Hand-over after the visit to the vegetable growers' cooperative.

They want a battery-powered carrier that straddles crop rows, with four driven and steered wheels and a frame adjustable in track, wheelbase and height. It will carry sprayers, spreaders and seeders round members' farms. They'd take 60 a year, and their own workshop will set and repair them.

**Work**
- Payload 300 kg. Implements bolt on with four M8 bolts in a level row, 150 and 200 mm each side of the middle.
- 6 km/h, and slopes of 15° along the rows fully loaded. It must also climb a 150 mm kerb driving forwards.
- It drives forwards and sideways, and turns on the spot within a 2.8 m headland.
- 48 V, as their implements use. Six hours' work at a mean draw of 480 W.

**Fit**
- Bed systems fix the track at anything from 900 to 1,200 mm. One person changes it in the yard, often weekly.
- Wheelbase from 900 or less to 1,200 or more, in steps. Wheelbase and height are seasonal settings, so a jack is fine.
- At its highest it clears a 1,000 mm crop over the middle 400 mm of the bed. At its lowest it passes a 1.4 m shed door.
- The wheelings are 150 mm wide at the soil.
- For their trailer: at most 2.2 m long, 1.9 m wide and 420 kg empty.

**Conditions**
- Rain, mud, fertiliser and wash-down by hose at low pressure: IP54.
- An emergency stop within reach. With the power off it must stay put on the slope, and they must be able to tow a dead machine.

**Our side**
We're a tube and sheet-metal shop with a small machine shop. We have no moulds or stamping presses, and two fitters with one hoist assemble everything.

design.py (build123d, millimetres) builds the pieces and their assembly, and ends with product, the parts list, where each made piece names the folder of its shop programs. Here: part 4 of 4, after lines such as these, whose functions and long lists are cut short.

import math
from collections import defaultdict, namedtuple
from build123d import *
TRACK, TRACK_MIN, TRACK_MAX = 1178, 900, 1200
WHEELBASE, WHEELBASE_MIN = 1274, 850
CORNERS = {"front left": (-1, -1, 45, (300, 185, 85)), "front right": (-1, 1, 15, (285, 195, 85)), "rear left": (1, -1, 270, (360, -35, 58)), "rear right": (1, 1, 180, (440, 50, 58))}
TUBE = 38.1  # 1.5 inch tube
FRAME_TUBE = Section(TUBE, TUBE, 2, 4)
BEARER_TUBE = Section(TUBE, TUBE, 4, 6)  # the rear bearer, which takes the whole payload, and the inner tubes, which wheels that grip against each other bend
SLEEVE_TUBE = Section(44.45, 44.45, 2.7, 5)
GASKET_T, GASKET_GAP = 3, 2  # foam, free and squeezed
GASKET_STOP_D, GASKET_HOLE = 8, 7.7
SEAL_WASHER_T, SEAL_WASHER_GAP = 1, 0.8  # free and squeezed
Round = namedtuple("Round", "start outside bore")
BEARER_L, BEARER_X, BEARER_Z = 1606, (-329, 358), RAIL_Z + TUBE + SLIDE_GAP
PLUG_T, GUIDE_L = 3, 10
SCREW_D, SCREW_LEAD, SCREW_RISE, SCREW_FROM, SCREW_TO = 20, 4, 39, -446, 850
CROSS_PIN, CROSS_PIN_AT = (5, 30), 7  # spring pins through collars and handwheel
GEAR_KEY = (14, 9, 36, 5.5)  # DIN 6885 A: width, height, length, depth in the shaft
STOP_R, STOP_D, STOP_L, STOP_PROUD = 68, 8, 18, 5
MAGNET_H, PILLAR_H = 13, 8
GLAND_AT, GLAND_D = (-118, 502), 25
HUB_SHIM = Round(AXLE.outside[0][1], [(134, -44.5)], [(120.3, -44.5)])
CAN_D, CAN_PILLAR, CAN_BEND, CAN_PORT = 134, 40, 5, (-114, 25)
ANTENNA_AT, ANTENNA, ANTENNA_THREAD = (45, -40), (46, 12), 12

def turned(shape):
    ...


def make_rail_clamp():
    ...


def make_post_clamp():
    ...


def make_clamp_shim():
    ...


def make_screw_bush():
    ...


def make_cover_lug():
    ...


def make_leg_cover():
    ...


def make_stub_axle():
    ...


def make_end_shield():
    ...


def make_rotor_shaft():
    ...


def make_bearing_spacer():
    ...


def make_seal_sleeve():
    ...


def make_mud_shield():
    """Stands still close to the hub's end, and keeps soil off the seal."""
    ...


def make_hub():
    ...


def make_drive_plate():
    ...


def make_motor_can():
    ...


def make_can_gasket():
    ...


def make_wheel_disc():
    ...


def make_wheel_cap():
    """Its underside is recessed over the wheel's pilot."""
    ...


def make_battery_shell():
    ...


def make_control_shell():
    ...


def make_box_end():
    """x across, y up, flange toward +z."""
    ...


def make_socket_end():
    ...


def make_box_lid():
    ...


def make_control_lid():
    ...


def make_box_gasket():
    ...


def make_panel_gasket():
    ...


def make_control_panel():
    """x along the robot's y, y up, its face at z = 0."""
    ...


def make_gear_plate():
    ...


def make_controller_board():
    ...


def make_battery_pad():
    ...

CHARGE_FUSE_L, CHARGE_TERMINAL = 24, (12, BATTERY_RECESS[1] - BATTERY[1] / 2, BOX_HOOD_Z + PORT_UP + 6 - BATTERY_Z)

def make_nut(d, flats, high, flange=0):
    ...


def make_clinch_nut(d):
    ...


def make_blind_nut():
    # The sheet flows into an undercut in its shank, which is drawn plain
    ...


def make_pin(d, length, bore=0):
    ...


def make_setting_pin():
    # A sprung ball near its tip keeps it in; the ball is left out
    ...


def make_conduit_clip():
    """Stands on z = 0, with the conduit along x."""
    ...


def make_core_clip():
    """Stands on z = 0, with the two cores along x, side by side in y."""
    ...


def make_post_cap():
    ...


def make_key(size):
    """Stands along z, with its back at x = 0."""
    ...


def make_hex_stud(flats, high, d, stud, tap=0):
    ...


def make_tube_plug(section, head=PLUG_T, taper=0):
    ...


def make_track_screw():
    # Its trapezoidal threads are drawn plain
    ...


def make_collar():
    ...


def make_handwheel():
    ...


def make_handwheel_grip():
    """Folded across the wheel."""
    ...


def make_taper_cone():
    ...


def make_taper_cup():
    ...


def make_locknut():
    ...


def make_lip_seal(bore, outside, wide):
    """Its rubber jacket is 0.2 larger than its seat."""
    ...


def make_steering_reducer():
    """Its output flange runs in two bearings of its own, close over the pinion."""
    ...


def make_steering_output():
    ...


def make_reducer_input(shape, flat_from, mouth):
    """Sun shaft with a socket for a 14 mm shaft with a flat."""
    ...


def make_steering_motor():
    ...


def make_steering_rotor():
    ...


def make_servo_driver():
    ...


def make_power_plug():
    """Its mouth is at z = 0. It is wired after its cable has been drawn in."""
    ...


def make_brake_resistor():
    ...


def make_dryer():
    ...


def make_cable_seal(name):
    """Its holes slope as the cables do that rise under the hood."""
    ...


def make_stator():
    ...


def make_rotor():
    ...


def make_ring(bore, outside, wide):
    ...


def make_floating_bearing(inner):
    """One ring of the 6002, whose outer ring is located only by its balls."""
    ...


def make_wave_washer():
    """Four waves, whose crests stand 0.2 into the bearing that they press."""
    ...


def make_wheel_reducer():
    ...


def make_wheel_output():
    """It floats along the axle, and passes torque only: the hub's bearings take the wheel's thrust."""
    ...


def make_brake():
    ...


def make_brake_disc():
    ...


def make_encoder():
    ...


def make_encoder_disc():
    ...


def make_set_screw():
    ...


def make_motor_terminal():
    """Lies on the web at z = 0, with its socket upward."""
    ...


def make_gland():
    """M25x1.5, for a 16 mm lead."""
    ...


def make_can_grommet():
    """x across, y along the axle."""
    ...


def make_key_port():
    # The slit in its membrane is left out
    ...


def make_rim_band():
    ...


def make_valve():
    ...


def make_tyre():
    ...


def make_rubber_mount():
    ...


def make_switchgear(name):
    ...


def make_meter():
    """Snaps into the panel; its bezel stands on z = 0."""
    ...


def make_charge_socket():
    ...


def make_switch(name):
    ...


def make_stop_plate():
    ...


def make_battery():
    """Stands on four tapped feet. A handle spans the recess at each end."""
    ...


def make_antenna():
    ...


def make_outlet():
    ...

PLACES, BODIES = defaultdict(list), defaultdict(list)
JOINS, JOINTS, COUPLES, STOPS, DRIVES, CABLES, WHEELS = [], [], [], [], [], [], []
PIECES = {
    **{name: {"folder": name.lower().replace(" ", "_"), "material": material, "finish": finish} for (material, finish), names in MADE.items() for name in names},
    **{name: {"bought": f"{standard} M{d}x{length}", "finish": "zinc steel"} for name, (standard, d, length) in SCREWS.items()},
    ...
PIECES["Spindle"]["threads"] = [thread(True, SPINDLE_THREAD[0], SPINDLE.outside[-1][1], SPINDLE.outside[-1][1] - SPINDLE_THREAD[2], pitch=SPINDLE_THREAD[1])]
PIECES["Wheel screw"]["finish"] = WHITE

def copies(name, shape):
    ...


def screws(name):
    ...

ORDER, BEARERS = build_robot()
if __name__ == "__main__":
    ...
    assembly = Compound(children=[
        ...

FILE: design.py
        *copies("Cover lug", make_cover_lug()),  # Cover lug
        *copies("Stub axle", make_stub_axle()),  # Stub axle
        *copies("Rotor shaft", make_rotor_shaft()),  # Rotor shaft
        *copies("End shield", make_end_shield()),  # End shield
        *copies("Hub", make_hub()),  # Hub
        *copies("Bearing spacer", make_bearing_spacer()),  # Bearing spacer
        *copies("Mud shield", make_mud_shield()),  # Mud shield
        *copies("Seal sleeve", make_seal_sleeve()),  # Seal sleeve
        *copies("Drive plate", make_drive_plate()),  # Drive plate
        *copies("Can gasket", make_can_gasket()),  # Can gasket
        *copies("Motor can", make_motor_can()),  # Motor can
        *copies("Leg cover", make_leg_cover()),  # Leg cover
        *copies("Wheel disc", make_wheel_disc()),  # Wheel disc
        *copies("Wheel cap", make_wheel_cap()),  # Wheel cap
        *copies("Clamp shim", make_clamp_shim()),  # Clamp shim
        *copies("Rail clamp", make_rail_clamp()),  # Rail clamp
        *copies("Post clamp", make_post_clamp()),  # Post clamp
        *copies("Battery shell", make_battery_shell()),  # Battery shell
        *copies("Box end", make_box_end()),  # Box end
        *copies("Socket end", make_socket_end()),  # Socket end
        *copies("Battery pad", make_battery_pad()),  # Battery pad
        *copies("Box gasket", make_box_gasket()),  # Box gasket
        *copies("Box lid", make_box_lid()),  # Box lid
        *copies("Control lid", make_control_lid()),  # Control lid
        *copies("Control shell", make_control_shell()),  # Control shell
        *copies("Control panel", make_control_panel()),  # Control panel
        *copies("Panel gasket", make_panel_gasket()),  # Panel gasket
        *copies("Gear plate", make_gear_plate()),  # Gear plate
        *copies("Controller board", make_controller_board()),  # Controller board
        *copies("Sleeve cap", make_tube_plug(SLEEVE_TUBE)),  # Sleeve cap
        *copies("Track screw", make_track_screw()),  # Track screw
        *copies("Collar", make_collar()),  # Collar
        *copies("Spring pin", make_pin(*CROSS_PIN, 3)),  # Spring pin
        *copies("Track nut RH", make_screw_bush()),  # Track nut RH
        *copies("Track nut LH", make_screw_bush()),  # Track nut LH
        *copies("Flange nut", make_nut(8, 13, 8, 17)),  # Flange nut

        *copies("Handwheel", make_handwheel()),  # Handwheel
        *copies("Handwheel grip", make_handwheel_grip()),  # Handwheel grip
        *copies("Bearer cap", make_tube_plug(BEARER_TUBE)),  # Bearer cap
        *copies("Front bearer cap", make_tube_plug(FRAME_TUBE)),  # Front bearer cap
        *copies("Guide plug", make_tube_plug(BEARER_TUBE, GUIDE_L, 15)),  # Guide plug
        *copies("Post cap", make_post_cap()),  # Post cap
        *copies("Conduit clip", make_conduit_clip()),  # Conduit clip
        *copies("Core clip", make_core_clip()),  # Core clip
        *copies("Setting pin", make_setting_pin()),  # Setting pin
        *copies("Gasket stop", make_pin(GASKET_STOP_D, GASKET_GAP, 5.3)),  # Gasket stop
        *copies("Blind nut M4", make_blind_nut()),  # Blind nut M4
        *copies("Sealing washer", make_pin(10, SEAL_WASHER_T, 5)),  # Sealing washer
        *copies("Gear key", make_key(GEAR_KEY)),  # Gear key
        *copies("Stop pin", make_pin(STOP_D, STOP_L)),  # Stop pin
        *copies("Taper cone", make_taper_cone()),  # Taper cone
        *copies("Taper cup", make_taper_cup()),  # Taper cup
        *copies("Steering reducer", make_steering_reducer()),  # Steering reducer
        *copies("Steering reducer input", make_reducer_input(Round(40.2, [(26, 70.8)], []), 48, 70.8)),  # Steering reducer input
        *copies("Steering reducer output", make_steering_output()),  # Steering reducer output
        *copies("Steering motor", make_steering_motor()),  # Steering motor
        *copies("Steering motor rotor", make_steering_rotor()),  # Steering motor rotor
        *copies("Locknut", make_locknut()),  # Locknut
        *copies("Magnet screw", make_hex_stud(14, MAGNET_H, 6, 8)),  # Magnet screw
        *copies("Servo driver", make_servo_driver()),  # Servo driver
        *copies("Power plug", make_power_plug()),  # Power plug
        *copies("Feed plug", make_power_plug()),  # Feed plug
        *copies("Clinch nut M5", make_clinch_nut(5)),  # Clinch nut M5
        *copies("Clinch nut M4", make_clinch_nut(4)),  # Clinch nut M4
        *copies("Neck seal", make_lip_seal(80, 100, 10)),  # Neck seal
        *copies("Housing seal A", make_cable_seal("Housing seal A")),  # Housing seal A
        *copies("Housing seal B", make_cable_seal("Housing seal B")),  # Housing seal B
        *copies("Single seal", make_cable_seal("Single seal")),  # Single seal
        *copies("Double seal", make_cable_seal("Double seal")),  # Double seal
        *copies("Triple seal", make_cable_seal("Triple seal")),  # Triple seal
        *copies("Brake resistor", make_brake_resistor()),  # Brake resistor
        *copies("Dryer", make_dryer()),  # Dryer
        *copies("Leg dowel", make_pin(8, 20)),  # Leg dowel
        *copies("Leg gland", make_gland()),  # Leg gland
        *copies("Gland nut", make_nut(GLAND_D, 30, 4)),  # Gland nut
        *copies("Wheel stator", make_stator()),  # Wheel stator
        *copies("Wheel rotor", make_rotor()),  # Wheel rotor
        *copies("Front bearing inner", make_ring(17, 22.8, 10)),  # Front bearing inner
        *copies("Front bearing outer", make_ring(22.9, 35, 10)),  # Front bearing outer
        *copies("Rear bearing inner", make_floating_bearing(inner=True)),  # Rear bearing inner
        *copies("Rear bearing outer", make_floating_bearing(inner=False)),  # Rear bearing outer
        *copies("Hub bearing inner", make_ring(120, 134.9, 16)),  # Hub bearing inner
        *copies("Hub bearing outer", make_ring(135, 150, 16)),  # Hub bearing outer
        *copies("Hub seal", make_lip_seal(130, 150, 10)),  # Hub seal
        *copies("Hub shim", turned(HUB_SHIM)),  # Hub shim
        *copies("Wave washer", make_wave_washer()),  # Wave washer
        *copies("Wheel reducer", make_wheel_reducer()),  # Wheel reducer
        *copies("Wheel reducer input", make_reducer_input(Round(-31, [(26, -25.8), (30, -6.2)], []), -13, -31)),  # Wheel reducer input
        *copies("Wheel reducer output", make_wheel_output()),  # Wheel reducer output
        *copies("Drive dowel", make_pin(6, 16)),  # Drive dowel
        *copies("Brake", make_brake()),  # Brake
        *copies("Brake disc", make_brake_disc()),  # Brake disc
        *copies("Encoder", make_encoder()),  # Encoder
        *copies("Encoder disc", make_encoder_disc()),  # Encoder disc
        *copies("Set screw", make_set_screw()),  # Set screw
        *copies("Motor terminal", make_motor_terminal()),  # Motor terminal
        *copies("Can pillar", make_hex_stud(7, CAN_PILLAR, 4, 8, 10)),  # Can pillar
        *copies("Can grommet", make_can_grommet()),  # Can grommet
        *copies("Key port", make_key_port()),  # Key port
        *copies("Rim band", make_rim_band()),  # Rim band
        *copies("Tyre valve", make_valve()),  # Tyre valve
        *copies("Tyre", make_tyre()),  # Tyre
        *copies("Rubber mount", make_rubber_mount()),  # Rubber mount
        *copies("Charge socket", make_charge_socket()),  # Charge socket
        *copies("Battery", make_battery()),  # Battery
        *copies("Charge fuse", make_hex_stud(19, CHARGE_FUSE_L, 6, 8)),  # Charge fuse
        *copies("Panel stud", make_pin(4, 10)),  # Panel stud
        *copies("Meter", make_meter()),  # Meter
        *copies("Stop plate", make_stop_plate()),  # Stop plate
        *copies("Start button", make_switch("Start button")),  # Start button
        *copies("Switch nut M16", make_nut(16, 19, 3)),  # Switch nut M16
        *copies("Key switch", make_switch("Key switch")),  # Key switch
        *copies("Switch nut M22", make_nut(22, 27, 5)),  # Switch nut M22
        *copies("Stop button", make_switch("Stop button")),  # Stop button
        *copies("Reset button", make_switch("Reset button")),  # Reset button
        *copies("Panel nut", make_nut(4, 7, 3.2)),  # Panel nut
        *copies("Main fuse", make_switchgear("Main fuse")),  # Main fuse
        *copies("Control fuse", make_switchgear("Control fuse")),  # Control fuse
        *copies("Precharge relay", make_switchgear("Precharge relay")),  # Precharge relay
        *copies("Contactor", make_switchgear("Contactor")),  # Contactor
        *copies("Distribution block", make_switchgear("Distribution block")),  # Distribution block
        *copies("Converter", make_switchgear("Converter")),  # Converter
        *copies("Receiver", make_switchgear("Receiver")),  # Receiver
        *copies("Antenna", make_antenna()),  # Antenna
        *copies("Antenna nut", make_nut(ANTENNA_THREAD, 16, 3)),  # Antenna nut
        *copies("Implement socket", make_outlet()),  # Implement socket
        *copies("Board pillar", make_hex_stud(5.5, PILLAR_H, 3, 5, 6)),  # Board pillar
        *screws("Motor screw"),  # Motor screw
        *screws("Frame bolt"),  # Frame bolt
        *screws("Clamp bolt"),  # Clamp bolt
        *screws("Carrier screw"),  # Carrier screw
        *screws("Reducer screw"),  # Reducer screw
        *screws("Pinion screw"),  # Pinion screw
        *screws("Board screw"),  # Board screw
        *screws("Deck screw"),  # Deck screw
        *screws("Ledge screw"),  # Ledge screw
        *screws("Side screw M6"),  # Side screw M6
        *screws("Seal ring screw"),  # Seal ring screw
        *screws("Hood screw"),  # Hood screw
        *screws("Cover screw"),  # Cover screw
        *screws("Leg screw"),  # Leg screw
        *screws("Output screw"),  # Output screw
        *screws("Hub screw"),  # Hub screw
        *screws("Axle screw"),  # Axle screw
        *screws("Brake screw"),  # Brake screw
        *screws("Small screw"),  # Small screw
        *screws("Wheel screw"),  # Wheel screw
        *screws("Battery box screw"),  # Battery box screw
        *screws("Switchgear screw"),  # Switchgear screw
        *screws("Control box screw"),  # Control box screw
    ])

    def every(joint, value):
        return {f"{name} {joint}": value for name in CORNERS}

    SPOT_TURN = math.degrees(math.atan(WHEELBASE / TRACK))
    product = {
        "name": "Agricultural four-wheel-drive chassis",
        "yearly": 60,
        "pieces": PIECES,
        "bodies": dict(BODIES),
        "joins": JOINS,
        "joints": JOINTS,
        "couples": COUPLES,
        "stops": STOPS,
        "drives": DRIVES,
        "rolls": {"along": [-1, 0, 0], "wheels": WHEELS},
        # The tool point is the middle of the four bushed holes in the rear bearer's back.
        "tools": [{"on": BEARERS[1], "at": [BEARER_X[1] + TUBE / 2, 0, BEARER_Z], "payload_kg": 300}],
        "carries": [{"on": BEARERS, "newtons": 2940}],
        # 48 V, 100 A: battery (3072 Wh, protection board and fuse inside) - 2 x 16 mm2 - main fuse - contactor - distribution block - four 50 A feeds, each to one corner's driver, and the implement socket (20 A).
        # The controller shares the 100 A out among the drives; their peak torque is for creeping speed, where they draw little from the battery.
        # 24 V, 5 A: control fuse - key switch - converter - controller board and contactor coil (0.4 A), and the contactor's auxiliary contact - distribution block - the feeds, for the drivers' logic and the brakes (3 A).
        # 5 V and 3.3 V, 0.5 A: made on the controller board for itself and the receiver; each driver makes 5 V for its encoders and its sensor board.
        # A feed (13 mm conduit) holds 2 x 6 mm2 for 48 V, a pair for 24 V, and the CAN pair, which ends in 120 ohms at the two rear drivers.
        # Wheel motor (35 A, 75 A for 10 s): channel 1 of the driver, by the leg's 16 mm lead, with 3 x 6 mm2 and 12 cores for Hall sensors, encoder and 24 V brake (0.5 A, the driver's brake output).
        # Steering motor (9 A, 10 A peak) and its encoder: channel 2, by the orange lead. Absolute steering angle: sensor board, SPI to the driver.
        # Braking resistor: the driver's chopper, which at 56 V takes 1420 W, all that rated braking returns. Its thermal switch makes the controller slow down on a long descent with a full battery.
        # Stop button: one contact lies in the coil circuits of contactor and precharge relay, so it cuts the 48 V and the brakes' 24 V, and the brakes close; the other is an input of the controller.
        # Precharge: control fuse - relay and its resistor - distribution block; the controller closes the contactor two seconds later. With the key off, both are open.
        # Start and reset buttons and the receiver (SBUS): inputs of the controller. Antenna: coax to the receiver. Meter: the converter's input, behind control fuse and key.
        # Charging socket: 2 x 2.5 mm2 to the battery, with a 20 A fuse on its terminal. There is no fan.
        # Small plugs, lugs and the wires inside each conduit are left out
        "cables": CABLES,
        "order": ORDER,
        "show": [
            {"move": {"roll": 1200}, "seconds": 1.5},
            {"move": {f"{name} steering": -sx * sy * SPOT_TURN for name, (sx, sy, *_) in CORNERS.items()}, "seconds": 0.7},
            {"move": every("steering", 90), "seconds": 1},
            {"move": {"handwheel": (TRACK - TRACK_MIN) / 2 * 360 / SCREW_LEAD}, "seconds": 1.3},
            {"move": every("steering", 0), "seconds": 0.8},
            {"move": {"roll": 0}, "seconds": 1.5},
        ],
        "spec": {"size": [1948, 1682, 1489], "grams": 373000, "volts": 48, "watts": 480, "ip": 54, "run_hours": 6},
    }
